**Background**

Robotics clubs and technical schools want a small robot base that can move in any direction without turning first. They have their own batteries, controllers and sensors, but no base to put them on. The product is a bare three-wheel omni robot chassis with its motors. About 1,000 will be made a year.

**Goals**

- Carry 3 kg of the user's equipment.
- Drive in any direction at 0.5 m/s or more, and reach that speed within half a second at full payload.
- Keep every wheel on the floor at the drives' full force, with the payload at its lowest place.
- Report wheel travel in steps of 0.5 mm or finer.
- Give the battery, the controller and the sensors at least 150 cm² of flat mounting surface each, with 40 mm of height for the first two.
- Let the user reach any of the three without removing the others. The sensors need a clear view all round.

**Constraints**

- When turning on the spot, the chassis stays within a 380 mm circle.
- Height is at most 210 mm, and bare mass at most 3.1 kg.
- At least 30 mm of floor clearance under everything that doesn't turn with a wheel.
- The supply is 12 V. The users' motor drivers give at most 3 A to each motor.
- The users' equipment is fixed with M3 screws.
- Use is indoors, on dry, smooth and level floors.
- A wheel or a motor can be changed with hand tools, without taking the rest of the chassis apart.

**Design reasoning**

I start with the loads. I allow 2.9 kg for the chassis, so with the payload it weighs 5.9 kg and each wheel stands on 5.9 × 9.81 / 3 = 19 N. Reaching 0.5 m/s in half a second takes 1 m/s². Spinning rotors and wheels act like another 2 kg, and I assume 5% rolling drag, so the push needed is 7.9 + 2.9 = 10.8 N. With three wheels at 120°, the weakest direction gives 1.5 times one wheel's force. Each wheel must therefore be able to push 7.2 N.

**Three levels and a wide stance**

Sensors with a clear view belong on top. Battery and controller could share one level below, but then the battery sits off centre. A 2 kg pack 50 mm to one side moves the centre of mass by 17 mm, and that costs a quarter of the tipping margin. So each gets its own deck, three in all. Standoffs of 50 mm leave 47 mm above the bracket screws' heads. The columns stand 61 mm from the centre, which leaves openings of about 100 mm between them to reach in.

A round deck would be simplest, but with a 96 mm radius the two upper decks would each weigh 140 g more and the thicker bottom one 210 g, which would take the chassis to 3.4 kg. I cut the deck back to a triangle with blunted corners: short edges 96 mm out over the drives, long edges 65 mm out beside the columns. About 175 cm² of metal remains on each.

The gearmotors lie radially under the bottom deck with their tails inward and their faces 94 mm from the centre. The wheels' mid-planes are then at 143 mm. With the payload's centre 24 mm above the bottom deck, the whole centre of mass is about 94 mm high. The nearest tipping line runs through the inner roller rows, 66.5 mm out, so a wheel lifts at 9.81 × 66.5 / 94 = 6.9 m/s². Moving the drives 24 mm inward would lower that to 5.7 m/s², which is hardly more than the hardest braking that I allow.

**Wheel size and motor**

The gearmotor's output lies 7 mm off its motor's axis. I put the shaft below the motor, which lifts the gearbox. With a 100 mm wheel the bracket then clears the floor by 37 mm. An 80 mm wheel would leave 27 mm, under the limit.

Each wheel needs 7.2 N × 0.05 m = 0.36 N·m, at 95 rpm or more. I buy a 37 mm spur gearmotor complete with its encoder. Its 12 V motor gives 15 mN·m at 4,930 rpm. At 39:1 and 66% efficiency that is 0.39 N·m at 126 rpm, or 0.66 m/s. At 30:1 the torque would fall to 0.30 N·m. At 50:1 the speed would be 0.52 m/s, with almost nothing in hand. At the drivers' 3 A the wheel gets 1.2 N·m, or 24 N at the rim. If the tyres grip, that is 41.6 N along an axle. In braking, gearbox friction adds to the motor's torque, so the controller must hold each wheel to the same 1.2 N·m. With the drag that gives (41.6 + 2.9) / 7.9 = 5.6 m/s².

At that braking one wheel's load rises to about 34 N, which I take as the worst case. The shaft has no outboard bearing. The outer roller row stands 53.5 mm beyond the front bush, so the 6 mm shaft sees 34 × 53.5 / 21.2 = 86 MPa at the bush, and about 93 where its flat begins. From this load the bush carries about 131 N on 6 × 9.5 mm, or 2.3 MPa. The small rear bush is worse off, with about 97 N on 3 × 2.5 mm, or 13 MPa. A driven wheel's 24 N push and its torque raise the shaft's stress to about 110 MPa. Doubled for the flat's notch, that is still under the 260 MPa or so that annealed 420 steel stands in turning bending. The rear bush must be worked out again with the output gear's tooth force added, then tested for wear; if it fails, the gearmotor needs a larger one.

**A wheel that stays round**

One row of rollers leaves gaps, so I use two rows, staggered. With nine rollers in a row they hand over every 20°, where a roller must still touch 8.7 mm from its middle. My 19 mm roller is crowned to the wheel's circle out to 9.1 mm. With eight in a row the handover would move to 9.75 mm, past the crown. Ten slots of this width would leave almost nothing of the spokes at their roots.

Each roller is natural rubber cured on a brass sleeve, and the sleeve turns on a 3 mm steel pin. The pins must go in somehow, so the wheel parts in the pin plane. A carrier and a retaining plate close on each row, and the two carriers stand back to back. All are PA6 with 30% glass. At 6,000 carriers and 6,000 plates a year, injection moulding suits them, and it asks for 1° of draft, cored walls and no undercuts. Half-round pin seats fit that. Turning a carrier over shifts its rollers by 20°, so one carrier tool and one plate tool make every wheel. Six M5 screws, three from each side, hold the wheel shut.

A turned 6061 hub joins wheel and shaft. An M4 cap screw bears on the shaft's flat, with a set screw beside it at 90°.

**Carrying the wheels' moments**

Each wheel hangs outside its bracket and bends it upward. The bracket is 2.5 mm DC01 sheet, 40 mm wide, bent once. Just below the upper face screws, the holes and the boss's slot leave about 20 mm of metal, so 34 N × 58 mm gives about 95 MPa, under the 140 MPa that EN 10130 lets a designer assume for DC01.

The bottom deck takes these moments alone, and it is the harder case. At 2 mm I estimate up to 170 MPa at the slots' ends with the chassis standing loaded. Stainless 304 yields at about 215 MPa; DC01 guarantees no such figure. In hard braking the stress at 2 mm would rise to about 300 MPa, so this deck is 3 mm thick. That lowers the standing stress by (2 / 3)² to about 76 MPa. The upper two take no such moments and are 2 mm thick. All three are laser-cut to the same pattern and powder-coated.

**Leads, assembly and service**

The motor tails end about 34 mm from the centre. That leaves room for the plugs, and the leads go up through 20 mm centre holes. The rear encoder socket opens straight down and the other two 60° from it. The leads must be tied up, or they eat into the floor clearance.

Brackets go under the bottom deck first, then the lower standoffs, the gearmotors, and the upper decks on their columns. Each wheel is stacked from one side, shut with three screws, turned over and given the other three. To change a wheel, the user loosens the two hub screws, which are reached through the 27 mm gap between bracket and rollers. With the wheel off, six face screws free the motor. It moves inward and drops out, and the decks stay where they are.

**Against the brief**

- Payload of 3 kg: to be tested, for the wear of the gearboxes' rear bushes and because the deck stress is an estimate. At 1 m/s² one wheel's load rises by about 14%, which takes the peak to about 86 MPa. Hard braking at full payload would take a 2 mm bottom deck past yield at the slots' ends, and the deck can't depend on the user's controller to ramp the speed. At 3 mm, 170 × 34 / 19 × (2 / 3)² is about 135 MPa in the hardest braking that I allow. With no current limit, gearbox friction included, only the tyres' grip bounds the braking: at a friction coefficient of 1, or 9.8 m/s², the stress would be 76 × (1 + 9.8 × 0.14) = 180 MPa, still under 215. This costs 0.14 kg, which the mass limit can take, makes the bottom deck a part of its own and calls for 10 mm bracket screws, as 8 mm ones would end level with their nuts.
- Speed: met, 0.66 m/s in the slowest direction against 0.5.
- Half a second to 0.5 m/s: met by calculation, 0.36 N·m needed against 0.39 rated and, for so short a time, 0.5 at the 1.3 A limit given below. The drag is to be tested.
- Wheels on the floor: met by calculation when driving, 6.9 against 4.9 m/s². Missed in braking at the full 3 A: even without gearbox friction, 1.2 / 0.66 = 1.8 N·m a wheel would give 8.3 m/s² if the tyres grip. Held to 1.2 N·m, braking stays at 5.6. For that, each driver must be limited to about 3 × 0.66² = 1.3 A, which still drives a wheel with 0.5 N·m where 0.36 is needed. Before release the buyer must say whether the users' drivers can be set so low, and a braking test must confirm the figure. The model has nothing that limits the current. With the payload on the top deck a wheel lifts at about 4.4 m/s², so there the controller must stay under 4.
- Travel steps: met. Eleven pulses a motor turn give 1,719 counts a wheel turn, or 0.18 mm where 0.5 is allowed. The encoder can't see gearbox backlash, which I estimate at 1.3°, about 1 mm at the rim on each reversal.
- Mounting surface and height: met, 175 cm² a deck and at least 47 mm, for 150 cm² and 40 mm asked.
- Access and view: met. The top deck is open all round, and the lower two are reached between the columns.
- Turning circle: met, 336 mm over the rollers, within 380.
- Height: met, 191 mm over the top screws, under 210.
- Mass: met. Adding up the pieces gives about 2.9 kg of the 3.1 allowed, and I list that.
- Floor clearance: met, 37 mm under the brackets, for 30 asked. The hub flanges, which turn with the wheels, come down to 22 mm.
- 12 V and 3 A: met, if the drivers limit the current. A stalled motor would draw more.
- M3 fixing: met, with 3.4 mm holes and with slots in every deck.
- Indoor use: met. Three wheels always stand on a level floor, so there is no suspension, and knocks go straight into the deck.
- Changing a wheel or motor: met, with two hex keys and a screwdriver, and the decks stay on.

One more trade-off remains. Plain clearance holes locate the brackets, so an axle's bearing can be off by up to about a degree.

design.py (build123d, millimetres) builds the pieces and their assembly, and ends with product, the parts list, where each made piece names the folder of its shop programs. Its other words: bodies: what moves as one, the first standing still; joins: how the copies of a body hold; joints: a tree, each at 0 in the pose drawn; couples: gears, screws, belts and cables; rolls: how it runs on the floor; cables: drawn only; order: each copy with the way it comes from, and how far; show: about six seconds of the product at work; along: threaded on before the wire is fixed; carries: the load of its use; yearly: how many are made in a year; spec: the ratings, loads, sizes and flows of such a product; drives: what moves each axis; tools: tool points with their payload. Part 1 of 2:

FILE: design.py
"""Three-wheel omni chassis: three decks on brass columns, three encoder gearmotors, three double-row omni wheels."""

import math

from build123d import *


# ---- Layout
DRIVES = {"rear": 90, "left": 210, "right": 330}  # bearings of the axles
COLUMNS = (30, 150, 270)  # bearings of the standoff columns
SPOKE_ANGLE = {"rear": 10, "left": -2, "right": 8}  # an outer spoke above level
FLAT_ANGLE = {"rear": 90, "left": 270, "right": 90}  # shaft flat and hub screw, from that spoke
TAIL_ANGLE = {"rear": 0, "left": -60, "right": 60}  # the encoder's socket, from straight down
WHEEL_D = 100
AXLE_Z = WHEEL_D / 2
SHAFT_DROP = 7  # the output lies below the motor's axis
MOTOR_Z = AXLE_Z + SHAFT_DROP

# ---- Deck (the first short edge lies on +x)
DECK_T = 2
BOTTOM_T = 3  # the bottom deck alone takes the wheels' moments: with the payload, 36 MPa in its webs and up to 76 at the slots' ends
DECK_REACH = 96  # centre to a short edge
SHORT_EDGE = 40
DECK_CORNER_R = 3
CENTRE_HOLE_D = 20
DECK_HOLE_D = 3.4  # M3 clearance; coated, it holds a bracket's bearing within a degree
COLUMN_R = 61
RAY_SLOT = (17, 48, 4)  # end centres from the middle, width
EDGE_SLOT_R = 57
EDGE_SLOT = (5, 51.5, 3.6)  # end centres from the column, width
BRACKET_HOLES = [(86, 15), (62, 15)]  # each on both sides of every axle
SPARE_HOLES = [(81, 8), (67, 8)]  # for a narrower bracket, likewise
ACCESSORY_HOLES = [(3.5, 40.5), (3.5, -40.5), (13.5, 35), (13.5, -35), (60.5, 22), (60.5, -22), (45.5, 22), (32.5, -22)]
ACCESSORY_BEARING = DRIVES["right"]

# ---- Standoff, M3 male-female
STANDOFF_L = 50
STANDOFF_AF = 4.7
STUD_L = 6
STUD_RELIEF = (2.3, 1.1)  # diameter, width
STANDOFF_THREAD_L, STANDOFF_DRILL_L = 7, 10

# ---- Bracket (z = 0 is the gearbox face, y is up, the origin on the motor's axis)
BRACKET_T = 2.5
BRACKET_W = 40
BRACKET_BEND_R = 1.5
BRACKET_RISE = 24  # motor axis to the deck's underside
BRACKET_LEG = 42  # under the deck
BRACKET_CORNER_R = 3
BOSS_SLOT_W = 13
FACE_R = 94  # chassis centre to the gearbox face
FACE_PCD = 31  # 37 mm gearbox face: six M3 on 31, boss 12
DECK_Z = MOTOR_Z + BRACKET_RISE
DECK_PITCH = STANDOFF_L + DECK_T

# ---- Gearbox of the bought gearmotor, greased for life (same frame as the bracket)
GEARBOX_D, GEARBOX_L = 37, 22
BOSS_D, BOSS_L = 12, 6
SHAFT_D, SHAFT_FLAT, SHAFT_L, FLAT_L = 6, 5.5, 21, 14  # 6 mm D-shaft
FRONT_T, REAR_T, RIM_T, SLEEVE_T = 4, 2.5, 1, 0.6
PRESS, PLAY, END_PLAY, LEAD_IN = 0.02, 0.03, 0.2, 0.3  # interference, running fits as assembled, float each way, chamfers
SLEEVE_W = GEARBOX_L - 2 * RIM_T  # it seats on both rims
SPIGOT_D = GEARBOX_D - 2 * SLEEVE_T + 2 * PRESS  # tight in the sleeve, which lines up the plates and keeps the grease in
FLOOR_Z = REAR_T - GEARBOX_L  # inner face of the rear plate
POST_R, POST_D, POST_ANGLES = 14.8, 5, (160, 340)
POST_THREAD_L, POST_DRILL_L = 7, 9.5
PINION_TEETH, WHEEL_TEETH, SHIFT, ADDENDUM, BACKLASH = 10, 25, 0.35, 0.95, 0.02  # of all four stages
MODULE, FINAL_MODULE, ROOT_FILLET = 0.5, 0.7, 0.35  # the output stage is coarser; the fillet is in modules
CLUSTER_W, FINAL_W, GEAR_GAP = (2, 2, 3), 5, 0.7  # faces of the clusters' wheels and of the output gear, room between layers
STAGE = WHEEL_TEETH / PINION_TEETH
GEAR_CENTRES, FINAL_CENTRES = (m * (PINION_TEETH + WHEEL_TEETH) / 2 for m in (MODULE, FINAL_MODULE))
CLUSTER_L = [wheel + GEAR_GAP + driven + END_PLAY for wheel, driven in zip(CLUSTER_W, (*CLUSTER_W[1:], FINAL_W))]
FIRST_PIN_ANGLE, THIRD_PIN_ANGLE = 122, 50  # from the pinion, from the output; the second wheel then stays clear of the pinion
GEAR_PIN_D, GEAR_PIN_L, PIN_BOSS_D, PIN_FLOOR = 2, 19, 3.6, 1  # the pins stand in blind holes
FRONT_BUSH, REAR_BUSH = (6, 9, 9.5), (3, 5, 3)  # bore as sized after pressing, outside, length
BUSH_STOP, REAR_BOSS_D = 0.5, 6.6  # lip or floor that each bush is pressed against
NECK_D = 4.8  # behind the output gear's seat
COLLAR_D, COLLAR_T = 7.5, 0.5  # runs on the front bush, keeps shaft and wheel in, and stops the pressed gear
COLLAR_Z = -FRONT_T - END_PLAY  # its face toward the bush
OUTPUT_GEAR_Z = COLLAR_Z - COLLAR_T - FINAL_W
REAR_BUSH_Z = BUSH_STOP - GEARBOX_L

# ---- Motor, 520 size (z = 0 is its face), and encoder of the same unit
CAN_D, CAN_L, CAP_L = 33, 26, 2
CAN_T = 1.5  # the wall returns the magnets' flux
MOTOR_BOSS_D, MOTOR_BOSS_L, CAN_FACE_T, MOTOR_THREAD_L = 7, 2.5, 1.5, 3
CAP_KEY = (2.5, 1.5)  # wide, deep
MAGNET_ARC = 130
MOTOR_SCREW_R, MOTOR_SCREW_ANGLE = 8.5, 160
ROTOR_SHAFT_D, ROTOR_D, STACK = 2, 22, (-17, -7)
TOOTH_W, SHOE_T = 5, 1.8  # of the laminations
COIL_BORE, COIL_GAP, END_TURNS = 7, 1, 3  # each tooth carries 205 turns of 0.24 mm wire
MOTOR_BUSH = (ROTOR_SHAFT_D + PLAY, 5, 3)  # oil-filled; bore as sized after pressing, outside, length
MOTOR_SEAT_R, MOTOR_LIP_R = (MOTOR_BUSH[1] - PRESS) / 2, ROTOR_SHAFT_D / 2 + LEAD_IN  # each bush is pressed against a lip
COMMUTATOR_D, CARBON, LEAF_T, BRUSH_Z = 6, 2, 0.15, 2.5 - CAN_L
PINION_W, PINION_Z, PINION_LEAD_IN = 3, MOTOR_BOSS_L + 0.4, 0.2  # flush with the shaft's end
KNURL_D = ROTOR_SHAFT_D + PRESS  # the motor's straight knurl under the pinion, drawn plain
TERMINAL_R, TERMINAL = 12.5, (0.5, 2)
BOARD_D, BOARD_T, BOARD_HOLE_D, TERMINAL_HOLE_D = 32, 1.6, 4, 2.3
BOARD_Z = -CAN_L - CAP_L - 2  # its face toward the motor
SOLDER_D, SOLDER_H = 3.8, 1.5  # on each terminal
CHIP, CHIPS = (1.6, 0.8, 0.6), [(1.2, -4), (0, 8.6), (3.2, 8.6), (-6.9, 0.9)]  # two pull-ups, two capacitors
DISC_D, DISC_T, DISC_GAP = 14, 4, 1.6
HALL_R, HALL_ANGLES = 6, (53, 127)  # 2.25 periods of the 22-pole disc apart
SOCKET_WAYS, SOCKET_PITCH, SOCKET_R, SOCKET_HOLE_D = 6, 2.5, 9.5, 0.95  # JST XH, side entry
SOCKET = (17.4, 7, 6.1)  # wide, deep, high

# ---- Hub (z = 0 is the flange's face on the wheel)
HUB_D, HUB_L = 22, 20
FLANGE_D, FLANGE_T = 56, 4.5
PILOT_L, PILOT_PLAY = 3, 0.2
HUB_GAP = 0.5  # to the gearbox boss
HUB_SCREW_AT = 10  # from the hub's end
HUB_CHAMFER = 0.5

# ---- Wheel (z = 0 of each moulding is the plane of its roller pins)
ROLLERS = 9
ROLLER_D, ROLLER_L = 19, 19
PIN_R = (WHEEL_D - ROLLER_D) / 2
PIN_D, PIN_L, PIN_PLAY, PIN_END_PLAY = 3, 26, 0.1, 0.6
SLEEVE_D, SLEEVE_BORE, SLEEVE_L = 5, 3.2, 19.4
WASHER, WASHER_PLAY = (2.96, 7, 0.5), 0.15  # push-on washers keep the roller on its pin; their tongues are drawn as a plain bore
SLOT_W, SLOT_R, SLOT_CORNER_R = 21, 30.5, 2.5
SLOT_LEAD_IN, SLOT_LEAD_L = 0.5, 9  # guides the washers in beside each pin seat
SPOKE_R, SPOKE_TIP_H, SPOKE_ROOT_R, SPOKE_EDGE_R = 47.5, 6, 33, 1
SPOKE_RIM, SPOKE_SINK = 1, 1.2
CARRIER_H, PLATE_H = 10, 8.5
RECESS_D, RECESS_DEPTH = 57.5, 0.5
BORE_D, BOLT_PCD = 27.5, 47.5
SCREW_POCKET, NUT_POCKET = (8.7, 5.4), (8.1, 6)  # hexagon across flats, depth: each M5 screw ends past its nut and under the face
BOLT_POCKET = (7.2, 6)  # a hub bolt ends just past its lock nut, and leaves the hub screw's head its way in
DRAFT = 1
CORE_RINGS = [(17.6, 3.4), (27.2, 2.8)]  # radius and diameter of the cored holes that keep the walls even
SPOKE_CORE = (38.5, 2.4, 4)  # radius, diameter, depth
CARRIER_CORE_W, CARRIER_CORE_R, CARRIER_CORE_D = 3, 22.5, 2.6  # slots between the bolt holes, their start beside a peg, holes between them
SKIN = 2.5
PEG_D, PEG_L, PEG_PLAY = 3.7, 2.5, 0.15  # too thick for the cored holes, so the halves meet one way only
PLATE_PEGS, BACK_PEGS = (15, 135, 255), (45, 165, 285)  # on the inner ring
WHEEL_FACE = CARRIER_H + PLATE_H - RECESS_DEPTH  # mid-plane to the flange's seat
HUB_Z = BOSS_L + HUB_GAP + HUB_L + FLANGE_T  # gearbox face to that seat

# Metric fasteners: pitch, cap head diameter, key, nut across flats, nut height
METRIC = {2.5: (0.45, 4.5, 2, 5, 2), 3: (0.5, 5.5, 2.5, 5.5, 2.4), 4: (0.7, 7, 3, 7, 3.2), 5: (0.8, 8.5, 4, 8, 4.7)}
CLEAR = {2.5: 2.7, 3: 3.4, 4: 4.4, 5: 5.4}  # clearance holes
SUNK_HEAD, COUNTERSINK = {2.5: 4.7, 3: 5.5}, {2.5: 5.5, 3: 6.3}  # ISO 7046 heads in ISO 15065 countersinks
HEAD_LAND = (COUNTERSINK[3] - SUNK_HEAD[3]) / 2  # the head's rim, the same for both sizes; its top lies flush
TOP_SCREW, BRACKET_SCREW, HUB_SCREW, HUB_BOLT, WHEEL_SCREW = (3, 8), (3, 10), (4, 10), (4, 40), (5, 30)  # thread, length
FACE_SCREW, GEARBOX_SCREW, MOTOR_SCREW, SET_SCREW = (3, 6), (2.5, 10), (2.5, 5), (4, 8)
LOCK_NUT_H = 5  # ISO 10511 M4
LOCK_NUT_STEEL = 3.2  # its threaded part

UP = (Align.CENTER, Align.CENTER, Align.MIN)
DOWN = (Align.CENTER, Align.CENTER, Align.MAX)
FLIP = Rot(0, 180, 0)


def spin(angle):
    return Rot(0, 0, angle)


def polar(r, angle, about=(0, 0)):
    return about[0] + r * math.cos(math.radians(angle)), about[1] + r * math.sin(math.radians(angle))


def turned_by(point, angle):
    return polar(math.hypot(*point), angle + bearing((0, 0), point))


def bearing(a, b):
    return math.degrees(math.atan2(b[1] - a[1], b[0] - a[0]))


def slope(angle):
    return math.tan(math.radians(angle))


OUTPUT = (0, -SHAFT_DROP)
PIN_1 = polar(GEAR_CENTRES, FIRST_PIN_ANGLE)
PIN_3 = polar(FINAL_CENTRES, THIRD_PIN_ANGLE, OUTPUT)
PIN_2 = polar(GEAR_CENTRES, bearing(PIN_1, PIN_3) + math.degrees(math.acos(math.dist(PIN_1, PIN_3) / 2 / GEAR_CENTRES)), PIN_1)
GEAR_PINS = [PIN_1, PIN_2, PIN_3]
CLUSTER_Z = [OUTPUT_GEAR_Z - sum(width + GEAR_GAP for width in CLUSTER_W[k:]) for k in range(3)]
CLUSTER_TOPS = [z + length for z, length in zip(CLUSTER_Z, CLUSTER_L)]
POSTS = [polar(POST_R, a) for a in POST_ANGLES]
FACE_HOLES = [polar(FACE_PCD / 2, a) for a in range(0, 360, 60)]
MOTOR_HOLES = [polar(MOTOR_SCREW_R, MOTOR_SCREW_ANGLE + a) for a in range(0, 360, 60)]
MOTOR_SCREWS = MOTOR_HOLES[::3]
TERMINALS = [(TERMINAL_R, 0), (-TERMINAL_R, 0)]
SOCKET_PINS = [((k - (SOCKET_WAYS - 1) / 2) * SOCKET_PITCH, -SOCKET_R) for k in range(SOCKET_WAYS)]
BRACKET_BOLTS = [(side * t, r - FACE_R) for r, t in BRACKET_HOLES for side in (1, -1)]  # x and z on the bracket
ROLLER_ANGLES = [(k + 0.5) * 360 / ROLLERS for k in range(ROLLERS)]
NUT_ANGLES, HEAD_ANGLES = range(0, 360, 120), range(60, 360, 120)  # three screws go in from each side, so one plate serves both
BOLT_ANGLES = range(30, 360, 60)
POCKETS = [(NUT_ANGLES, NUT_POCKET, CLEAR[5]), (HEAD_ANGLES, SCREW_POCKET, CLEAR[5]), (BOLT_ANGLES, BOLT_POCKET, CLEAR[4])]
CORE_ANGLES = range(15, 360, 30)


# ---------------------------------------------------------------- sketches and features that pieces share


def half_section(points):
    """A half section (radius, z), to be revolved about Z."""
    with BuildSketch(Plane.XZ) as section:
        Polygon(*points, align=None)
    return section.sketch


def drafted_pocket(outline, top, depth):
    """What a mould's steel takes out, sunk from z = top; the outline is symmetric about x."""
    with BuildPart() as steel:
        extrude(outline, amount=depth, taper=DRAFT)
    return Pos(0, 0, top) * Rot(180, 0, 0) * steel.part


def hexagon(across_flats, rotation=0):
    with BuildSketch() as outline:
        RegularPolygon(across_flats / 2, 6, major_radius=False, rotation=rotation)
    return outline.sketch


def gear_outline(teeth, shift, module=MODULE):
    """Involute spur gear, 20 degrees, with rounded roots and a tooth on +x."""
    pressure = math.radians(20)
    pitch = module * teeth / 2
    base, tip, root = pitch * math.cos(pressure), pitch + module * (ADDENDUM + shift), pitch - module * (1.25 - shift)
    thickness = module * (math.pi / 2 + 2 * shift * math.tan(pressure)) - BACKLASH

    def half_angle(r):
        roll = math.acos(min(base / r, 1))
        return math.degrees(thickness / 2 / pitch + math.tan(pressure) - pressure - math.tan(roll) + roll)

    foot = root + ROOT_FILLET * module
    radii = [foot + (tip - foot) * k / 5 for k in range(6)]
    with BuildSketch() as outline:
        with BuildLine():
            for k in range(teeth):
                middle, following = k * 360 / teeth, (k + 1) * 360 / teeth
                rising = Spline([polar(r, middle - half_angle(r)) for r in radii])
                falling = Spline([polar(r, middle + half_angle(r)) for r in reversed(radii)])
                ThreePointArc(rising @ 1, polar(tip, middle), falling @ 0)
                left, right, deep = middle + half_angle(foot), following - half_angle(foot), foot - (foot - root) * 4 / 3
                Bezier(falling @ 1, polar(deep, left), polar(deep, right), polar(foot, right))
        make_face()
    return outline.sketch


def d_outline(diameter, over_flat):
    """A round with one flat, which faces +x."""
    with BuildSketch() as outline:
        Circle(diameter / 2)
        with Locations((over_flat - diameter / 2, 0)):
            Rectangle(diameter, diameter, align=(Align.MIN, Align.CENTER), mode=Mode.SUBTRACT)
    return outline.sketch


# ---------------------------------------------------------------- frame


def deck_outline():
    with BuildSketch() as outline:
        Polygon(*[turned_by((DECK_REACH, side * SHORT_EDGE / 2), a) for a in (0, 120, 240) for side in (-1, 1)], align=None)
        fillet(outline.vertices(), DECK_CORNER_R)
    return outline.sketch


def make_deck(thickness=DECK_T):
    with BuildPart() as deck:
        extrude(deck_outline(), amount=thickness)
        with BuildSketch():
            Circle(CENTRE_HOLE_D / 2)
            inner, outer, width = RAY_SLOT
            with PolarLocations((inner + outer) / 2, 6):
                SlotCenterToCenter(outer - inner, width)
            inner, outer, width = EDGE_SLOT
            with PolarLocations(EDGE_SLOT_R, 3, start_angle=60):
                with Locations((0, (inner + outer) / 2), (0, -(inner + outer) / 2)):
                    SlotCenterToCenter(outer - inner, width, rotation=90)
            with PolarLocations(COLUMN_R, 3, start_angle=60):
                Circle(CLEAR[3] / 2)
            with PolarLocations(0, 3):
                with Locations([(r, side * t) for r, t in BRACKET_HOLES + SPARE_HOLES for side in (1, -1)]):
                    Circle(DECK_HOLE_D / 2)
            with Locations(ACCESSORY_HOLES):
                Circle(DECK_HOLE_D / 2)
        extrude(amount=thickness, mode=Mode.SUBTRACT)
    return deck.part


def make_bottom_deck():
    return make_deck(BOTTOM_T)


def make_standoff():
    relief_r, relief_w = STUD_RELIEF[0] / 2, STUD_RELIEF[1]
    flat, top = STANDOFF_AF / 2, STANDOFF_L
    with BuildPart() as standoff:
        extrude(hexagon(STANDOFF_AF), amount=STANDOFF_L)
        revolve(half_section([(0, 0), (flat, 0), (flat + 0.5, 0.5), (flat + 0.5, top - 0.5), (flat, top), (0, top)]), Axis.Z, mode=Mode.INTERSECT)
        revolve(half_section([(0, 0), (relief_r, 0), (relief_r, -relief_w), (1.5, -relief_w), (1.5, 0.4 - STUD_L), (1.1, -STUD_L), (0, -STUD_L)]), Axis.Z)
        thread_end, drill_end = top - STANDOFF_THREAD_L, top - STANDOFF_DRILL_L
        revolve(half_section([(0, top), (1.7, top), (1.5, top - 0.2), (1.5, thread_end), (1.25, thread_end), (1.25, drill_end), (0, drill_end - 0.75)]), Axis.Z, mode=Mode.SUBTRACT)
    return standoff.part


def make_bracket():
    under = BRACKET_RISE - BRACKET_T
    with BuildPart() as bracket:
        with BuildSketch(Plane.YZ) as section:
            Polygon((0, 0), (under, 0), (under, BRACKET_T - BRACKET_LEG), (BRACKET_RISE, BRACKET_T - BRACKET_LEG), (BRACKET_RISE, BRACKET_T), (0, BRACKET_T), align=None)
            fillet(section.vertices().sort_by_distance((under, 0))[0], BRACKET_BEND_R)
            fillet(section.vertices().sort_by_distance((BRACKET_RISE, BRACKET_T))[0], BRACKET_BEND_R + BRACKET_T)
        extrude(amount=BRACKET_W / 2, both=True)
        fillet(bracket.edges().filter_by(Axis.Y).group_by(Axis.Z)[0], BRACKET_CORNER_R)
        Cylinder(BRACKET_W / 2, BRACKET_T, align=UP)
        with BuildSketch():
            SlotCenterToCenter(2 * SHAFT_DROP, BOSS_SLOT_W, rotation=90)
        extrude(amount=BRACKET_T, mode=Mode.SUBTRACT)
        with Locations([(x, y, BRACKET_T) for x, y in FACE_HOLES]):
            CounterSinkHole(CLEAR[3] / 2, COUNTERSINK[3] / 2, BRACKET_T, 90)
        with Locations([Location((x, BRACKET_RISE, z), (-90, 0, 0)) for x, z in BRACKET_BOLTS]):
            Hole(CLEAR[3] / 2, BRACKET_T)
    return bracket.part


# ---------------------------------------------------------------- gearmotor, bought complete: gearbox
# Its inside is the supplier's, drawn as such units are built


def make_front_plate():
    r, spigot = GEARBOX_D / 2, SPIGOT_D / 2
    bore, outside, length = FRONT_BUSH
    with BuildPart() as plate:
        revolve(half_section([(0, 0), (r - 0.3, 0), (r, -0.3), (r, -RIM_T), (spigot, -RIM_T), (spigot, LEAD_IN - FRONT_T), (spigot - LEAD_IN, -FRONT_T), (0, -FRONT_T)]), Axis.Z)
        with Locations(OUTPUT):
            Cylinder(BOSS_D / 2, BOSS_L, align=UP)
            Hole(bore / 2 + LEAD_IN)
        with Locations(Pos(*OUTPUT, -FRONT_T) * FLIP):
            CounterSinkHole((outside - PRESS) / 2, outside / 2 + LEAD_IN, length, 90)
        for (x, y), top in zip(GEAR_PINS, CLUSTER_TOPS):  # bosses keep each cluster in its layer, and lead its pin in
            end = top + END_PLAY
            with Locations((x, y, end)):
                Cylinder(PIN_BOSS_D / 2, -FRONT_T - end, align=UP)
            with Locations(Pos(x, y, end) * FLIP):
                CounterSinkHole((GEAR_PIN_D + 2 * PLAY) / 2, GEAR_PIN_D / 2 + LEAD_IN, -PIN_FLOOR - end, 90)
        with Locations(FACE_HOLES):
            Hole(3 / 2)
        with Locations(POSTS):
            CounterSinkHole(CLEAR[2.5] / 2, COUNTERSINK[2.5] / 2, counter_sink_angle=90)
    return plate.part


def make_rear_plate():
    r, spigot, back = GEARBOX_D / 2, SPIGOT_D / 2, -GEARBOX_L
    _, outside, length = REAR_BUSH
    with BuildPart() as plate:
        revolve(half_section([(0, back), (r - 0.3, back), (r, back + 0.3), (r, back + RIM_T), (spigot, back + RIM_T), (spigot, FLOOR_Z - LEAD_IN), (spigot - LEAD_IN, FLOOR_Z), (0, FLOOR_Z)]), Axis.Z)
        with Locations([(x, y, FLOOR_Z) for x, y in POSTS]):
            Cylinder(POST_D / 2, -FRONT_T - FLOOR_Z, align=UP)
        with Locations((*OUTPUT, REAR_BUSH_Z + length)):
            Cylinder(REAR_BOSS_D / 2, length, align=DOWN)
            CounterSinkHole((outside - PRESS) / 2, outside / 2 + LEAD_IN, length, 90)
        for (x, y), z in zip(GEAR_PINS, CLUSTER_Z):
            end = z - END_PLAY
            with Locations((x, y, end)):
                Cylinder(PIN_BOSS_D / 2, end - FLOOR_Z, align=DOWN)
                CounterSinkHole((GEAR_PIN_D - PRESS) / 2, GEAR_PIN_D / 2 + LEAD_IN, end - back - PIN_FLOOR, 90)
        Hole((MOTOR_BOSS_D + PLAY) / 2)
        with Locations([(x, y, FLOOR_Z) for x, y in MOTOR_SCREWS]):
            CounterSinkHole(CLEAR[2.5] / 2, COUNTERSINK[2.5] / 2, REAR_T, 90)
        with Locations([(x, y, -FRONT_T) for x, y in POSTS]):
            Hole(2.5 / 2, POST_THREAD_L)
            Hole(2.05 / 2, POST_DRILL_L)
    return plate.part


def make_gearbox_sleeve():
    with BuildPart() as sleeve:
        with BuildSketch():
            Circle(GEARBOX_D / 2)
            Circle(GEARBOX_D / 2 - SLEEVE_T, mode=Mode.SUBTRACT)
        extrude(amount=SLEEVE_W)
    return sleeve.part


def make_pinion():
    with BuildPart() as pinion:
        extrude(gear_outline(PINION_TEETH, SHIFT), amount=PINION_W)
        with Locations((0, 0, PINION_W)):
            CounterSinkHole(ROTOR_SHAFT_D / 2, ROTOR_SHAFT_D / 2 + PINION_LEAD_IN, counter_sink_angle=90)
    return pinion.part


def make_cluster_gear(stage=0, pinion_module=MODULE):
    with BuildPart() as cluster:
        extrude(gear_outline(WHEEL_TEETH, -SHIFT), amount=CLUSTER_W[stage])
        extrude(gear_outline(PINION_TEETH, SHIFT, pinion_module), amount=CLUSTER_L[stage])
        Hole((GEAR_PIN_D + PLAY) / 2)
    return cluster.part


def make_second_cluster_gear():
    return make_cluster_gear(1)


def make_third_cluster_gear():
    return make_cluster_gear(2, FINAL_MODULE)


def make_output_gear():
    """At the peak torque a tooth carries 137 N, which is about 150 MPa at its root."""
    with BuildPart() as gear:
        extrude(gear_outline(WHEEL_TEETH, -SHIFT, FINAL_MODULE), amount=FINAL_W)
        extrude(d_outline(SHAFT_D, SHAFT_FLAT), amount=FINAL_W, mode=Mode.SUBTRACT)
    return gear.part


def make_output_shaft():
    """Rear journal, neck, the gear's flatted press seat, collar, main journal."""
    stub, neck, seat, collar, main = (d / 2 for d in (REAR_BUSH[0] - PLAY, NECK_D, SHAFT_D + PRESS, COLLAR_D, SHAFT_D - PLAY))
    end, thrust, shoulder = REAR_BUSH_Z + 0.5, REAR_BUSH_Z + REAR_BUSH[2] + END_PLAY, OUTPUT_GEAR_Z + FINAL_W
    with BuildPart() as shaft:
        revolve(half_section([(0, end), (stub - LEAD_IN, end), (stub, end + LEAD_IN), (stub, thrust), (neck - LEAD_IN, thrust), (neck, thrust + LEAD_IN),
                              (neck, OUTPUT_GEAR_Z - 1), (seat, OUTPUT_GEAR_Z), (seat, shoulder), (collar, shoulder), (collar, COLLAR_Z),
                              (main, COLLAR_Z), (main, SHAFT_L - 0.5), (main - 0.5, SHAFT_L), (0, SHAFT_L)]), Axis.Z)
        for top, length in ((SHAFT_L, FLAT_L), (shoulder, FINAL_W + 1)):
            with Locations((SHAFT_FLAT - SHAFT_D / 2, 0, top)):
                Box(1, SHAFT_D, length, align=(Align.MIN, Align.CENTER, Align.MAX), mode=Mode.SUBTRACT)
    return shaft.part


# ---------------------------------------------------------------- gearmotor: motor and encoder


def make_motor_can():
    r, boss, lip = CAN_D / 2, MOTOR_BOSS_D / 2, MOTOR_BUSH[2] - CAN_FACE_T
    with BuildPart() as can:
        revolve(half_section([(MOTOR_LIP_R, MOTOR_BOSS_L), (boss - 0.4, MOTOR_BOSS_L), (boss, MOTOR_BOSS_L - 0.4), (boss, 0), (r, 0), (r, -CAN_L), (r - CAN_T, -CAN_L), (r - CAN_T, -CAN_FACE_T),
                              (MOTOR_SEAT_R, -CAN_FACE_T), (MOTOR_SEAT_R, lip), (MOTOR_LIP_R, lip)]), Axis.Z)
        fillet(can.edges().filter_by(GeomType.CIRCLE).filter_by_position(Axis.Z, -0.1, 0.1).sort_by(SortBy.RADIUS)[-1], 1)
        with Locations([(x, y, -CAN_FACE_T) for x, y in MOTOR_HOLES]):  # drawn collars for the threads
            Cylinder(2, MOTOR_THREAD_L - CAN_FACE_T, align=DOWN)
        with Locations(MOTOR_HOLES):
            Hole(2.5 / 2, MOTOR_THREAD_L)
        with Locations((0, 0, -CAN_L)):  # notches that key the end cap
            Box(CAN_D + 1, *CAP_KEY, align=UP, mode=Mode.SUBTRACT)
    return can.part


def make_motor_magnet():
    inner, outer = ROTOR_D / 2 + 0.5, CAN_D / 2 - CAN_T
    with BuildPart() as magnet:
        revolve(half_section([(inner, STACK[0] - 2), (outer, STACK[0] - 2), (outer, STACK[1] + 2), (inner, STACK[1] + 2)]), Axis.Z, revolution_arc=MAGNET_ARC)
    return magnet.part


def make_motor_end_cap():
    r, back, lip = CAN_D / 2, -CAN_L - CAP_L, -CAN_L - MOTOR_BUSH[2]
    with BuildPart() as cap:
        with BuildSketch(Plane.XY.offset(-CAN_L)):  # spigot and its two keys
            Rectangle(CAN_D + 1, CAP_KEY[0])
            Circle(r - 0.1, mode=Mode.INTERSECT)
            Circle(r - CAN_T)
            Circle(r - CAN_T - 1.5, mode=Mode.SUBTRACT)
        extrude(amount=CAP_KEY[1])
        revolve(half_section([(MOTOR_SEAT_R, -CAN_L), (r, -CAN_L), (r, back + 0.5), (r - 0.5, back), (4, back), (3.5, BOARD_Z),
                              (MOTOR_LIP_R, BOARD_Z), (MOTOR_LIP_R, lip), (MOTOR_SEAT_R, lip)]), Axis.Z)
        with Locations([(x, y, -CAN_L) for x, y in TERMINALS]):
            Box(*TERMINAL, CAP_L, align=DOWN, mode=Mode.SUBTRACT)
    return cap.part


def make_motor_brush():
    """Terminal with its solder, leaf and carbon in one. The leaf lies square to the carbon and is bent 2 mm further than it sits."""
    tip, back = BOARD_Z - BOARD_T - 1, COMMUTATOR_D / 2 + CARBON
    swing = math.acos(back / TERMINAL_R)
    with BuildPart() as brush:
        with Locations((TERMINAL_R, 0, BOARD_Z - BOARD_T)):
            Cone(TERMINAL[1] / 2, SOLDER_D / 2, SOLDER_H, align=DOWN)
        with Locations((TERMINAL_R, 0, tip)):
            Box(*TERMINAL, 3.5 - CAN_L - tip, align=UP)
        with Locations(spin(math.degrees(swing)) * Pos(back, 0, BRUSH_Z)):
            Box(LEAF_T, TERMINAL_R * math.sin(swing), CARBON, align=(Align.CENTER, Align.MAX, Align.CENTER))
            Box(CARBON, CARBON, CARBON, align=(Align.MAX, Align.CENTER, Align.CENTER))
    return brush.part


def make_motor_rotor():
    rear = BOARD_Z - BOARD_T - DISC_GAP - DISC_T
    low, high = STACK
    with BuildPart() as rotor:
        with BuildSketch(Plane.XY.offset(low)):  # three-pole lamination stack
            Circle(ROTOR_D / 2)
            Circle(ROTOR_D / 2 - SHOE_T, mode=Mode.SUBTRACT)
            with PolarLocations(ROTOR_D / 2, 3, start_angle=60):
                Rectangle(5, 2.5, mode=Mode.SUBTRACT)
            with PolarLocations(ROTOR_D / 4 - 0.5, 3):
                Rectangle(ROTOR_D / 2 - 1, TOOTH_W)
        extrude(amount=high - low)
        with BuildSketch(Plane.XY.offset(low - END_TURNS)):  # windings, which fill the slots
            Circle(ROTOR_D / 2 - SHOE_T)
            Circle(COIL_BORE / 2, mode=Mode.SUBTRACT)
            with PolarLocations(ROTOR_D / 4, 3, start_angle=60):
                Rectangle(ROTOR_D / 2, COIL_GAP, mode=Mode.SUBTRACT)
        extrude(amount=high - low + 2 * END_TURNS)
        with Locations((0, 0, END_PLAY - CAN_L)):  # commutator
            Cylinder(COMMUTATOR_D / 2, 5, align=UP)
        with Locations((0, 0, -CAN_FACE_T - END_PLAY)):  # thrust collar
            Cylinder(2, 1.5, align=DOWN)
        with Locations((0, 0, rear)):
            Cylinder(ROTOR_SHAFT_D / 2, PINION_Z - rear, align=UP)
        with Locations((0, 0, PINION_Z)):
            Cylinder(KNURL_D / 2, PINION_W, align=UP)
    return rotor.part


def make_encoder_board():
    with BuildPart() as board:
        with BuildSketch():
            Circle(BOARD_D / 2)
            Circle(BOARD_HOLE_D / 2, mode=Mode.SUBTRACT)
            with Locations(TERMINALS):
                Circle(TERMINAL_HOLE_D / 2, mode=Mode.SUBTRACT)
            with Locations(SOCKET_PINS):
                Circle(SOCKET_HOLE_D / 2, mode=Mode.SUBTRACT)
        extrude(amount=BOARD_T)
        with Locations([(x, y, BOARD_T) for x, y in CHIPS]):
            Box(*CHIP, align=UP)
    return board.part


def make_encoder_socket():
    """On the board's face at z = 0, its mouth toward -y."""
    wide, deep, high = SOCKET
    back = -SOCKET_R - 0.6
    with BuildPart() as socket:
        with Locations((0, back)):
            Box(wide, deep, high, align=(Align.CENTER, Align.MAX, Align.MIN))
        with Locations((0, back - 2, 0.8)):
            Box(wide - 1.6, deep, high - 1.6, align=(Align.CENTER, Align.MAX, Align.MIN), mode=Mode.SUBTRACT)
        with Locations([(x, back - 3.5, high) for x, _ in (SOCKET_PINS[0], SOCKET_PINS[-1])]):  # keyways for the plug
            Box(1.3, deep, 1, align=(Align.CENTER, Align.MAX, Align.MAX), mode=Mode.SUBTRACT)
        with Locations([(x, y, -BOARD_T - 1) for x, y in SOCKET_PINS]):
            Box(0.64, 0.64, BOARD_T + 4.7, align=UP)
        with Locations([(x, y, 3.38) for x, y in SOCKET_PINS]):
            Box(0.64, deep - 0.5, 0.64, align=(Align.CENTER, Align.MAX, Align.CENTER))
    return socket.part


def make_hall_latch():
    """SOT-23"""
    with BuildPart() as latch:
        Box(1.3, 2.9, 1.1, align=UP)
        with Locations((-0.9, 0.95), (-0.9, -0.95), (0.9, 0)):
            Box(0.6, 0.4, 0.3, align=UP)
    return latch.part


def make_encoder_disc():
    with BuildPart() as disc:
        Cylinder(DISC_D / 2, DISC_T, align=UP)
        chamfer(disc.edges().filter_by(GeomType.CIRCLE), 0.3)
        Hole((ROTOR_SHAFT_D - PRESS) / 2)
    return disc.part


# ---------------------------------------------------------------- hub and wheel


def hub_profile():
    """The outside, (radius, z) from the pilot's end to the boss's end."""
    pilot, flange, boss, end, c = (BORE_D - PILOT_PLAY) / 2, FLANGE_D / 2, HUB_D / 2, -FLANGE_T - HUB_L, HUB_CHAMFER
    return [(pilot - c, PILOT_L), (pilot, PILOT_L - c), (pilot, 0), (flange - c, 0), (flange, -c), (flange, c - FLANGE_T), (flange - c, -FLANGE_T),
            (boss, -FLANGE_T), (boss, end + c), (boss - c, end)]


def make_hub():
    bore, end, c = SHAFT_D / 2, -FLANGE_T - HUB_L, HUB_CHAMFER
    with BuildPart() as hub:
        revolve(half_section([(bore, PILOT_L - c), (bore + c, PILOT_L), *hub_profile(), (bore + c, end), (bore, end + c)]), Axis.Z)
        with PolarLocations(BOLT_PCD / 2, 6):
            Hole(CLEAR[4] / 2)
        for way in ((1, 0, 0), (0, -1, 0)):  # the cap screw on the flat
            with BuildSketch(Plane((0, 0, end + HUB_SCREW_AT), z_dir=way)):
                Circle(4 / 2)
            extrude(amount=HUB_D, mode=Mode.SUBTRACT)
    return hub.part


def spoked_disc(height):
    """Half a row of the wheel: a disc with nine roller slots, and a sunk triangle on each sloping spoke."""
    lean, half_pitch = slope(DRAFT), ROLLER_ANGLES[0]
    tip = (SPOKE_R, SPOKE_TIP_H)
    apex = (SLOT_W / 2 + lean * height + SPOKE_RIM) / math.sin(math.radians(half_pitch))
    far = SPOKE_R - SPOKE_RIM - SPOKE_EDGE_R / 2
    with BuildSketch() as triangle:
        Polygon((apex, 0), (far, -(far - apex) * slope(half_pitch)), (far, (far - apex) * slope(half_pitch)), align=None)
        fillet(triangle.vertices(), 0.4)
    with BuildPart() as sunk:
        add(drafted_pocket(triangle.sketch, height + 1, height + 3 - SPOKE_TIP_H))
        floor = half_section([(0, 0), (SPOKE_R, 0), (SPOKE_R, SPOKE_TIP_H - SPOKE_SINK), (SPOKE_ROOT_R, height - SPOKE_SINK), (0, height - SPOKE_SINK)])
        extrude(floor, amount=SLOT_W, both=True, mode=Mode.SUBTRACT)
    with BuildPart() as disc:
        with BuildSketch() as outline:
            Circle(SPOKE_R)
            with PolarLocations(SLOT_R, ROLLERS, start_angle=half_pitch):
                RectangleRounded(ROLLER_D + 5, SLOT_W, SLOT_CORNER_R, align=(Align.MIN, Align.CENTER), mode=Mode.SUBTRACT)
            fillet([v for v in outline.vertices() if math.hypot(v.X, v.Y) > PIN_R and abs(v.Y) > 1], SPOKE_EDGE_R)
        extrude(amount=height + 1, taper=DRAFT)
        with BuildSketch(Plane.XZ.rotated((0, 0, half_pitch))) as section:
            Polygon((BORE_D / 2 + lean * (height + 1), -1), (SPOKE_R + 0.2, -1), (SPOKE_R + 0.2, SPOKE_TIP_H), (SPOKE_ROOT_R, height), (BORE_D / 2, height), align=None)
            fillet(section.vertices().sort_by_distance(tip)[0], 1.5 * SPOKE_EDGE_R)
        revolve(axis=Axis.Z, mode=Mode.INTERSECT)
        with PolarLocations(0, ROLLERS):
            add(sunk.part, mode=Mode.SUBTRACT)
    return disc.part


def on_inner_ring(angles, z=0):
    return [(*polar(CORE_RINGS[0][0], a), z) for a in angles]


def peg(diameter, length):
    """A drafted peg with its lead-in, standing on z = 0; a larger one forms its hole."""
    r, end = diameter / 2, diameter / 2 - slope(DRAFT) * length
    with BuildPart() as pin:
        revolve(half_section([(0, 0), (r, 0), (end, length - 0.4), (end - 0.4, length), (0, length)]), Axis.Z)
    return pin.part


def spoke_cores():
    """What the mould's core forms in the spokes: half-round pin seats, the slots' lead-ins, and a hole that evens out the wall"""
    ring, d, depth = SPOKE_CORE
    with BuildPart() as cores:
        with PolarLocations(PIN_R, ROLLERS, start_angle=ROLLER_ANGLES[0]):
            Cylinder((PIN_D + PIN_PLAY) / 2, PIN_L + PIN_END_PLAY, rotation=(90, 0, 0))
        split(bisect_by=Plane.XY)
        with BuildSketch():
            with PolarLocations(PIN_R, ROLLERS, start_angle=ROLLER_ANGLES[0]):
                Rectangle(SLOT_LEAD_L, SLOT_W + 2 * SLOT_LEAD_IN)
        extrude(amount=1.5 * SLOT_LEAD_IN, taper=45)
        with PolarLocations(ring, ROLLERS):
            add(peg(d, depth))
    return cores.part


def bolt_hole(diameter, height):
    with BuildPart() as pin:
        Cone(diameter / 2 + slope(DRAFT) * height, diameter / 2, height, align=UP)
    return pin.part


def plate_cores():
    """All that the core takes out of a plate"""
    seat, peg_holes = PLATE_H - RECESS_DEPTH, [360 - a for a in PLATE_PEGS]
    with BuildPart() as cores:
        add(spoke_cores())
        for (ring, d), taken in zip(CORE_RINGS, (peg_holes, ())):
            with Locations([polar(ring, a) for a in CORE_ANGLES if a not in taken]):
                add(peg(d, seat - SKIN))
        with Locations(on_inner_ring(peg_holes)):
            add(peg(PEG_D + PEG_PLAY, seat - SKIN))
        for angles, (_, depth), hole in POCKETS:
            with PolarLocations(BOLT_PCD / 2, len(angles), start_angle=angles[0]):
                add(bolt_hole(hole, seat - depth))
    return cores.part


def make_retaining_plate():
    """Either face of the wheel, with the flange's recess and twelve hexagon pockets."""
    seat = PLATE_H - RECESS_DEPTH
    with BuildPart() as plate:
        add(spoked_disc(PLATE_H))
        with Locations((0, 0, seat)):
            Cone(RECESS_D / 2 - 0.2, RECESS_D / 2, RECESS_DEPTH, align=UP, mode=Mode.SUBTRACT)
        for angles, (flats, depth), _ in POCKETS:
            with Locations([polar(BOLT_PCD / 2, a) for a in angles]):
                add(drafted_pocket(hexagon(flats + 2 * slope(DRAFT) * depth, 30), seat, depth), mode=Mode.SUBTRACT)
        add(plate_cores(), mode=Mode.SUBTRACT)
    return plate.part


def carrier_cores():
    """All that the core takes out of the carrier"""
    with BuildPart() as cores:
        add(spoke_cores())
        with BuildSketch():
            for a in CORE_ANGLES:
                inner, outer = CARRIER_CORE_R if a in PLATE_PEGS else CORE_RINGS[0][0], CORE_RINGS[1][0]
                with Locations(polar((inner + outer) / 2, a)):
                    SlotCenterToCenter(outer - inner, CARRIER_CORE_W, rotation=a)
            with PolarLocations(CORE_RINGS[0][0], 12):
                Circle(CARRIER_CORE_D / 2)
        extrude(amount=CARRIER_H - SKIN, taper=DRAFT)
        for angles, _, hole in POCKETS:
            with PolarLocations(BOLT_PCD / 2, len(angles), start_angle=angles[0]):
                add(bolt_hole(hole, CARRIER_H))
    return cores.part


def make_roller_carrier():
    with BuildPart() as carrier:
        add(spoked_disc(CARRIER_H))
        add(carrier_cores(), mode=Mode.SUBTRACT)
        with Locations(on_inner_ring(PLATE_PEGS)):
            add(FLIP * peg(PEG_D, PEG_L))
        with Locations(on_inner_ring(BACK_PEGS, CARRIER_H)):
            add(peg(PEG_D, PEG_L))
        with Locations(on_inner_ring(PLATE_PEGS, CARRIER_H)):  # for the other carrier's pegs, which set the stagger
            add(FLIP * peg(PEG_D + PEG_PLAY, CARRIER_H - SKIN), mode=Mode.SUBTRACT)
    return carrier.part


def make_roller():
    """Its crown lies on the wheel's circle."""
    half = ROLLER_L / 2
    end_r = math.sqrt(AXLE_Z**2 - half**2) - PIN_R
    with BuildPart() as roller:
        with BuildSketch(Plane.XZ) as section:
            with BuildLine():
                ThreePointArc((end_r, -half), (ROLLER_D / 2, 0), (end_r, half))
                Polyline((end_r, half), (SLEEVE_D / 2, half), (SLEEVE_D / 2, -half), (end_r, -half))
            make_face()
            fillet(section.vertices().group_by(Axis.X)[-1], 0.5)
        revolve(axis=Axis.Z)
    return roller.part


def make_roller_sleeve():
    with BuildPart() as sleeve:
        Cylinder(SLEEVE_D / 2, SLEEVE_L)
        Hole(SLEEVE_BORE / 2)
    return sleeve.part


# ---------------------------------------------------------------- standard parts


def shank(d, length, top=0):
    tip = 0.12 * d
    return [(d / 2, top), (d / 2, tip - length), (d / 2 - tip, -length), (0, -length)]


def make_cap_screw(d, length):
    _, head, key, _, _ = METRIC[d]
    with BuildPart() as screw:
        revolve(half_section([(0, d), (head / 2 - 0.1 * d, d), (head / 2, 0.9 * d), (head / 2, 0), *shank(d, length)]), Axis.Z)
        extrude(Pos(0, 0, d) * hexagon(key), amount=-0.55 * d, mode=Mode.SUBTRACT)
    return screw.part


def make_sunk_screw(d, length):
    head = SUNK_HEAD[d] / 2
    with BuildPart() as screw:
        revolve(half_section([(0, 0), (head, 0), (head, -HEAD_LAND), *shank(d, length, d / 2 - head - HEAD_LAND)]), Axis.Z)
        with BuildSketch():  # cross recess
            Rectangle(d, 0.25 * d)
            Rectangle(0.25 * d, d)
        extrude(amount=-0.35 * d, mode=Mode.SUBTRACT)
    return screw.part


def make_set_screw(d, length):
    with BuildPart() as screw:
        revolve(half_section([(0, 0), *shank(d, length)]), Axis.Z)
        extrude(hexagon(d / 2), amount=-0.7 * d, mode=Mode.SUBTRACT)
    return screw.part


def make_nut(d, lock_height=None):
    flats, height = METRIC[d][3], LOCK_NUT_STEEL if lock_height else METRIC[d][4]
    r, edge = flats / 2, 0.06 * flats
    with BuildPart() as nut:
        extrude(hexagon(flats), amount=height)
        revolve(half_section([(0, 0), (r, 0), (1.16 * r, edge), (1.16 * r, height - edge), (r, height), (0, height)]), Axis.Z, mode=Mode.INTERSECT)
        if lock_height:
            revolve(half_section([(0, height), (r - 0.2, height), (r - 0.2, lock_height - 0.5), (r - 0.7, lock_height), (0, lock_height)]), Axis.Z)
        Hole(d / 2)
    return nut.part


def make_washer():
    bore, outside, thickness = WASHER
    with BuildPart() as washer:
        Cylinder(outside / 2, thickness, align=UP)
        Hole(bore / 2)
    return washer.part


def make_bush(bore, outside, length):
    with BuildPart() as bush:
        Cylinder(outside / 2, length, align=UP)
        Hole(bore / 2)
        chamfer(bush.edges().filter_by(GeomType.CIRCLE), 0.2)
    return bush.part


def make_pin(d, length):
    with BuildPart() as pin:
        Cylinder(d / 2, length, align=UP)
        chamfer(pin.edges().filter_by(GeomType.CIRCLE), 0.1 * d)
    return pin.part


# ---------------------------------------------------------------- places


def drive_place(name):
    """The gearbox face: z outward, y up."""
    return spin(DRIVES[name]) * Location(Plane((FACE_R, 0, MOTOR_Z), x_dir=(0, 1, 0), z_dir=(1, 0, 0)))


def gear_angles(name):
    """Where a tooth stands on the output gear, the third, second and first cluster, and the pinion."""
    centres = [OUTPUT, PIN_3, PIN_2, PIN_1, (0, 0)]
    angles = [SPOKE_ANGLE[name] + FLAT_ANGLE[name]]
    for wheel, pinion in zip(centres, centres[1:]):
        line = bearing(wheel, pinion)
        angles.append(line + 180 + 180 / PINION_TEETH + (line - angles[-1]) * STAGE)
    return angles

drives = [drive_place(n) for n in DRIVES]
motors = [drive_place(n) * Pos(0, 0, -GEARBOX_L) * spin(TAIL_ANGLE[n]) for n in DRIVES]
rotors = [drive_place(n) * Pos(0, 0, -GEARBOX_L) * spin(gear_angles(n)[4]) for n in DRIVES]
boards = [m * Pos(0, 0, BOARD_Z) * FLIP for m in motors]
shafts = [drive_place(n) * Pos(*OUTPUT) * spin(gear_angles(n)[0]) for n in DRIVES]
clusters = [[drive_place(n) * Pos(*GEAR_PINS[k], CLUSTER_Z[k]) * spin(gear_angles(n)[3 - k]) for k in range(3)] for n in DRIVES]
hubs = [s * Pos(0, 0, HUB_Z) for s in shafts]
wheels = [h * Pos(0, 0, WHEEL_FACE) * spin(-FLAT_ANGLE[n]) for n, h in zip(DRIVES, hubs)]
rows = [w * side * Pos(0, 0, CARRIER_H) for w in wheels for side in (Location(), FLIP)]  # outer, then inner: the flip staggers them
rollers = [row * spin(a) * Pos(PIN_R, 0, 0) * Rot(90, 0, 0) for row in rows for a in ROLLER_ANGLES]
columns = [spin(a) * Pos(COLUMN_R, 0, DECK_Z) for a in COLUMNS]
bracket_bolts = [d * Pos(x, BRACKET_RISE, z) * Rot(-90, 0, 0) for d in drives for x, z in BRACKET_BOLTS]
wheel_screws = [row * spin(a) * Pos(BOLT_PCD / 2, 0, -CARRIER_H) for row in rows for a in HEAD_ANGLES]
hub_bolts = [h * spin(a) * Pos(BOLT_PCD / 2, 0, WHEEL_FACE) for h in hubs for a in (0, 120, 240)]
hub_screws = [h * Pos(0, 0, HUB_SCREW_AT - FLANGE_T - HUB_L) for h in hubs]

if __name__ == "__main__":
    bottom_deck, deck, standoff, bracket = make_bottom_deck(), make_deck(), make_standoff(), make_bracket()
    front_plate, rear_plate, gearbox_sleeve = make_front_plate(), make_rear_plate(), make_gearbox_sleeve()
    cluster_gear, second_cluster_gear, third_cluster_gear = make_cluster_gear(), make_second_cluster_gear(), make_third_cluster_gear()
    pinion, output_gear, output_shaft = make_pinion(), make_output_gear(), make_output_shaft()
    can, magnet, end_cap, brush, rotor = make_motor_can(), make_motor_magnet(), make_motor_end_cap(), make_motor_brush(), make_motor_rotor()
    board, socket, hall_latch, encoder_disc = make_encoder_board(), make_encoder_socket(), make_hall_latch(), make_encoder_disc()
    hub, carrier, retaining_plate = make_hub(), make_roller_carrier(), make_retaining_plate()
    roller, roller_sleeve = make_roller(), make_roller_sleeve()
    front_bush, rear_bush, motor_bush, washer = make_bush(*FRONT_BUSH), make_bush(*REAR_BUSH), make_bush(*MOTOR_BUSH), make_washer()
    gear_pin, roller_pin = make_pin(GEAR_PIN_D, GEAR_PIN_L), make_pin(PIN_D, PIN_L)
    top_screw, bracket_screw, hub_screw, hub_bolt, wheel_screw = (make_cap_screw(*size) for size in (TOP_SCREW, BRACKET_SCREW, HUB_SCREW, HUB_BOLT, WHEEL_SCREW))
    face_screw, gearbox_screw, motor_screw = (make_sunk_screw(*size) for size in (FACE_SCREW, GEARBOX_SCREW, MOTOR_SCREW))
    set_screw, frame_nut, lock_nut, wheel_nut = make_set_screw(*SET_SCREW), make_nut(3), make_nut(4, LOCK_NUT_H), make_nut(5)
    assembly = Compound(children=[
        Pos(0, 0, DECK_Z + BOTTOM_T) * spin(ACCESSORY_BEARING) * Rot(180, 0, 0) * bottom_deck,  # Bottom deck
        *[Pos(0, 0, DECK_Z + BOTTOM_T + STANDOFF_L + k * DECK_PITCH) * spin(ACCESSORY_BEARING) * deck for k in range(2)],  # Deck
        *[c * Pos(0, 0, BOTTOM_T + k * DECK_PITCH) * standoff for k in range(2) for c in columns],  # Standoff
        *[c * Pos(0, 0, BOTTOM_T + 2 * DECK_PITCH) * top_screw for c in columns],  # Top screw
        *[c * FLIP * frame_nut for c in columns],  # Column nut
        *[d * bracket for d in drives],  # Bracket
        *[b * Pos(0, 0, BOTTOM_T) * bracket_screw for b in bracket_bolts],  # Bracket screw
        *[b * Pos(0, 0, -BRACKET_T) * FLIP * frame_nut for b in bracket_bolts],  # Bracket nut
        *[d * Pos(x, y, BRACKET_T) * face_screw for d in drives for x, y in FACE_HOLES],  # Face screw
        *[d * front_plate for d in drives],  # Front plate
        *[d * rear_plate for d in drives],  # Rear plate
        *[d * Pos(0, 0, RIM_T - GEARBOX_L) * gearbox_sleeve for d in drives],  # Gearbox sleeve
        *[d * Pos(x, y, 0) * gearbox_screw for d in drives for x, y in POSTS],  # Gearbox screw
        *[d * Pos(*OUTPUT, -FRONT_T) * front_bush for d in drives],  # Front bush
        *[d * Pos(*OUTPUT, REAR_BUSH_Z) * rear_bush for d in drives],  # Rear bush
        *[d * Pos(x, y, PIN_FLOOR - GEARBOX_L) * gear_pin for d in drives for x, y in GEAR_PINS],  # Gear pin
        *[train[0] * cluster_gear for train in clusters],  # Cluster gear
        *[train[1] * second_cluster_gear for train in clusters],  # Second cluster gear
        *[train[2] * third_cluster_gear for train in clusters],  # Third cluster gear
        *[s * Pos(0, 0, OUTPUT_GEAR_Z) * output_gear for s in shafts],  # Output gear
        *[s * output_shaft for s in shafts],  # Output shaft
        *[r * Pos(0, 0, PINION_Z + PINION_W) * Rot(180, 0, 0) * pinion for r in rotors],  # Pinion
        *[d * Pos(x, y, FLOOR_Z) * motor_screw for d in drives for x, y in MOTOR_SCREWS],  # Motor screw
        *[m * can for m in motors],  # Motor can
        *[m * spin(a - MAGNET_ARC / 2) * magnet for m in motors for a in (90, 270)],  # Motor magnet
        *[m * end_cap for m in motors],  # Motor end cap
        *[m * Pos(0, 0, z) * motor_bush for m in motors for z in (-CAN_FACE_T, -CAN_L - MOTOR_BUSH[2])],  # Motor bush
        *[m * spin(a) * brush for m in motors for a in (0, 180)],  # Motor brush
        *[r * rotor for r in rotors],  # Motor rotor
        *[b * board for b in boards],  # Encoder board
        *[b * Pos(0, 0, BOARD_T) * socket for b in boards],  # Encoder socket
        *[b * Pos(*polar(HALL_R, a), BOARD_T) * spin(a) * hall_latch for b in boards for a in HALL_ANGLES],  # Hall latch
        *[r * Pos(0, 0, BOARD_Z - BOARD_T - DISC_GAP - DISC_T) * encoder_disc for r in rotors],  # Encoder disc
        *[h * hub for h in hubs],  # Hub
        *[h * Rot(0, 90, 0) * Pos(0, 0, SHAFT_FLAT - SHAFT_D / 2 + HUB_SCREW[1]) * hub_screw for h in hub_screws],  # Hub screw
        *[h * Rot(90, 0, 0) * Pos(0, 0, (SHAFT_D - PLAY) / 2 + SET_SCREW[1]) * set_screw for h in hub_screws],  # Set screw
        *[b * Pos(0, 0, WHEEL_FACE - BOLT_POCKET[1]) * hub_bolt for b in hub_bolts],  # Hub bolt
        *[b * Pos(0, 0, -WHEEL_FACE - FLANGE_T) * FLIP * lock_nut for b in hub_bolts],  # Lock nut
        *[row * Rot(180, 0, 0) * carrier for row in rows],  # Roller carrier
        *[row * retaining_plate for row in rows],  # Retaining plate
        *[s * Pos(0, 0, WHEEL_FACE - SCREW_POCKET[1]) * wheel_screw for s in wheel_screws],  # Wheel screw
        *[s * Pos(0, 0, NUT_POCKET[1] - WHEEL_FACE) * FLIP * spin(30) * wheel_nut for s in wheel_screws],  # Wheel nut
        *[r * roller for r in rollers],  # Roller
        *[r * roller_sleeve for r in rollers],  # Roller sleeve
        *[r * Pos(0, 0, -PIN_L / 2) * roller_pin for r in rollers],  # Roller pin
        *[r * end * Pos(0, 0, SLEEVE_L / 2 + WASHER_PLAY) * washer for r in rollers for end in (Location(), FLIP)],  # Roller washer
    ])


# ---------------------------------------------------------------- product


def share(piece, count, k):
    """The names of the k-th lot of that many copies."""
    return [f"{piece}-{k * count + i + 1}" for i in range(count)]


def point(place, *local):
    return list((place * Pos(*local)).position)


def way(place, *local):
    return [round(v, 6) for v in Vector(point(place, *(local or (0, 0, 1)))) - place.position]


def put(copies, place, sign, travel):
    return {"put": copies, "from": way(place, 0, 0, sign), "travel": travel}


def hinge(name, on, place):
    return {"name": name, "type": "hinge", "on": on, "moves": name, "at": point(place, 0, 0, 0), "axis": way(place)}


def made(folder, material, finish, **more):
    return {"folder": folder, "material": material, "finish": finish, **more}


def thread(male, d, start, end):
    return {"male": male, "d": d, "pitch": METRIC[d][0], "from": list(start), "to": list(end)}


def socket_screw(d, length, standard="ISO4762"):
    return {"bought": f"{standard} M{d}x{length}", "finish": "stainless steel"}


def sunk_screw(d, length, finish):
    return {"bought": f"countersunk cross-recess screw ISO 7046 M{d}x{length}", "material": "bolt steel 23MnB4", "finish": finish,
            "threads": [thread(True, d, (0, 0, -SUNK_HEAD[d] / 2 + d / 2 - HEAD_LAND), (0, 0, -length))]}


def of_gearmotor(material, finish, **more):
    return {"bought": GEARMOTOR, "material": material, "finish": finish, **more}


GEARMOTOR = "brushed DC gear motor JGB37-520 with Hall encoder and JST XH socket, 12 V 8 W, 39:1, case-hardened, 126 rpm and 0.39 N m at 1 A, 1.2 N m at 3 A peak"
CLUSTER_GEARS = ("Cluster gear", "Second cluster gear", "Third cluster gear")
GEARMOTOR_PARTS = {"Front plate": 1, "Rear plate": 1, "Gearbox sleeve": 1, "Gearbox screw": 2, "Front bush": 1, "Rear bush": 1, "Gear pin": 3, "Pinion": 1,
                   **dict.fromkeys(CLUSTER_GEARS, 1), "Output gear": 1, "Output shaft": 1, "Motor screw": 2, "Motor can": 1, "Motor magnet": 2,
                   "Motor end cap": 1, "Motor bush": 2, "Motor brush": 2, "Motor rotor": 1, "Encoder board": 1, "Encoder socket": 1, "Hall latch": 2, "Encoder disc": 1}
GEAR_STEEL, GEARBOX_GREY = "case-hardening steel 16MnCr5", "#a8a59a steel"
PAYLOAD_KG = 3
RATED_TORQUE, PEAK_TORQUE, WHEEL_SPEED = 0.39, 1.2, 756  # 15 mN m x 39 x 0.66 at 4930 / 39 rpm; the peak is at 3 A
bodies, joints, couples, joins, order = {"frame": []}, [], [], [], []

for k, name in enumerate(DRIVES):
    one = lambda piece: f"{piece}-{k + 1}"
    drive, wheel, rotor_name = drives[k], f"{name} wheel", f"{name} rotor"
    gears = [*map(one, CLUSTER_GEARS)]

    bodies[wheel] = [*map(one, ("Output shaft", "Output gear", "Hub", "Hub screw", "Set screw")), *share("Retaining plate", 2, k),
                     *share("Hub bolt", 3, k), *share("Lock nut", 3, k), *share("Roller carrier", 2, k), *share("Wheel screw", 6, k), *share("Wheel nut", 6, k),
                     *share("Roller pin", 2 * ROLLERS, k), *share("Roller washer", 4 * ROLLERS, k)]
    joints.append(hinge(wheel, "frame", shafts[k]))
    leader, leading_gear = wheel, one("Output gear")
    for stage in (2, 1, 0):
        cluster = f"{name} cluster {stage + 1}"
        bodies[cluster] = [gears[stage]]
        joints.append(hinge(cluster, "frame", clusters[k][stage]))
        couples.append({"follows": cluster, "drive": leader, "ratio": -STAGE, "between": [gears[stage], leading_gear]})
        leader, leading_gear = cluster, gears[stage]
    bodies[rotor_name] = [*map(one, ("Motor rotor", "Pinion", "Encoder disc"))]
    joints.append(hinge(rotor_name, "frame", rotors[k]))
    couples.append({"follows": rotor_name, "drive": leader, "ratio": -STAGE, "between": [one("Pinion"), leading_gear]})

    # The gearmotor comes joined: its supplier presses bushes, pins, sleeve, output gear, pinion and disc, and solders the encoder.
    order.append({"group": f"{name} gearmotor", "steps": [{"put": [copy for piece, count in GEARMOTOR_PARTS.items() for copy in share(piece, count, k)]}]})

    for n in range(2 * k * ROLLERS, 2 * (k + 1) * ROLLERS):
        body, (tyre, sleeve, pin) = f"roller {n + 1}", (f"{piece}-{n + 1}" for piece in ("Roller", "Roller sleeve", "Roller pin"))
        near, far = share("Roller washer", 2, n)
        bodies[body] = [tyre, sleeve]
        joints.append(hinge(body, wheel, rollers[n]))
        joins += [[tyre, sleeve, "overmould"], [near, pin, "clamp"], [far, pin, "clamp"]]
        # The rubber is cured on its sleeve in the mould, not pushed on
        order.append({"group": body, "steps": [{"put": [sleeve]}, put([tyre], rollers[n], 1, 25), put([pin], rollers[n], 1, 30), put([near], rollers[n], 1, 6), put([far], rollers[n], -1, 6)]})

    # The wheel is stacked hub side down, and is turned over only once the first three screws hold it shut.
    outer_rollers, inner_rollers = ([put([f"@roller {r * ROLLERS + i + 1}"], drive, 1, 20) for i in range(ROLLERS)] for r in (2 * k, 2 * k + 1))
    (outer_plate, inner_plate), (outer_carrier, inner_carrier) = share("Retaining plate", 2, k), share("Roller carrier", 2, k)
    order.append({"group": wheel, "steps": [
        {"put": [inner_plate]}, *inner_rollers, put([inner_carrier], drive, 1, 20), put([outer_carrier], drive, 1, 20), *outer_rollers, put([outer_plate], drive, 1, 20),
        put(share("Wheel nut", 3, 2 * k), drive, -1, 10), put(share("Wheel screw", 3, 2 * k), drive, 1, 40),
        put(share("Wheel nut", 3, 2 * k + 1), drive, 1, 10), put(share("Wheel screw", 3, 2 * k + 1), drive, -1, 40),
        put([one("Hub")], drive, -1, 10), put(share("Hub bolt", 3, k), drive, 1, 50), put(share("Lock nut", 3, k), drive, -1, 30)]})

LEVEL = Location()
order += [{"put": ["Bottom deck-1"]}, put(share("Bracket", 3, 0), LEVEL, -1, 10), put(share("Bracket screw", 12, 0), LEVEL, 1, 15), put(share("Bracket nut", 12, 0), LEVEL, -1, 50),
          put(share("Standoff", 3, 0), LEVEL, 1, 15), put(share("Column nut", 3, 0), LEVEL, -1, 50)]
for k, name in enumerate(DRIVES):
    order += [{"put": [f"@{name} gearmotor"], "path": [way(drives[k], 0, 0, -SHAFT_L - 2), [0, 0, -50]]}, put(share("Face screw", 6, k), drives[k], 1, 30)]
order += [put(["Deck-1"], LEVEL, 1, 10), put(share("Standoff", 3, 1), LEVEL, 1, 15), put(["Deck-2"], LEVEL, 1, 10), put(share("Top screw", 3, 0), LEVEL, 1, 15)]
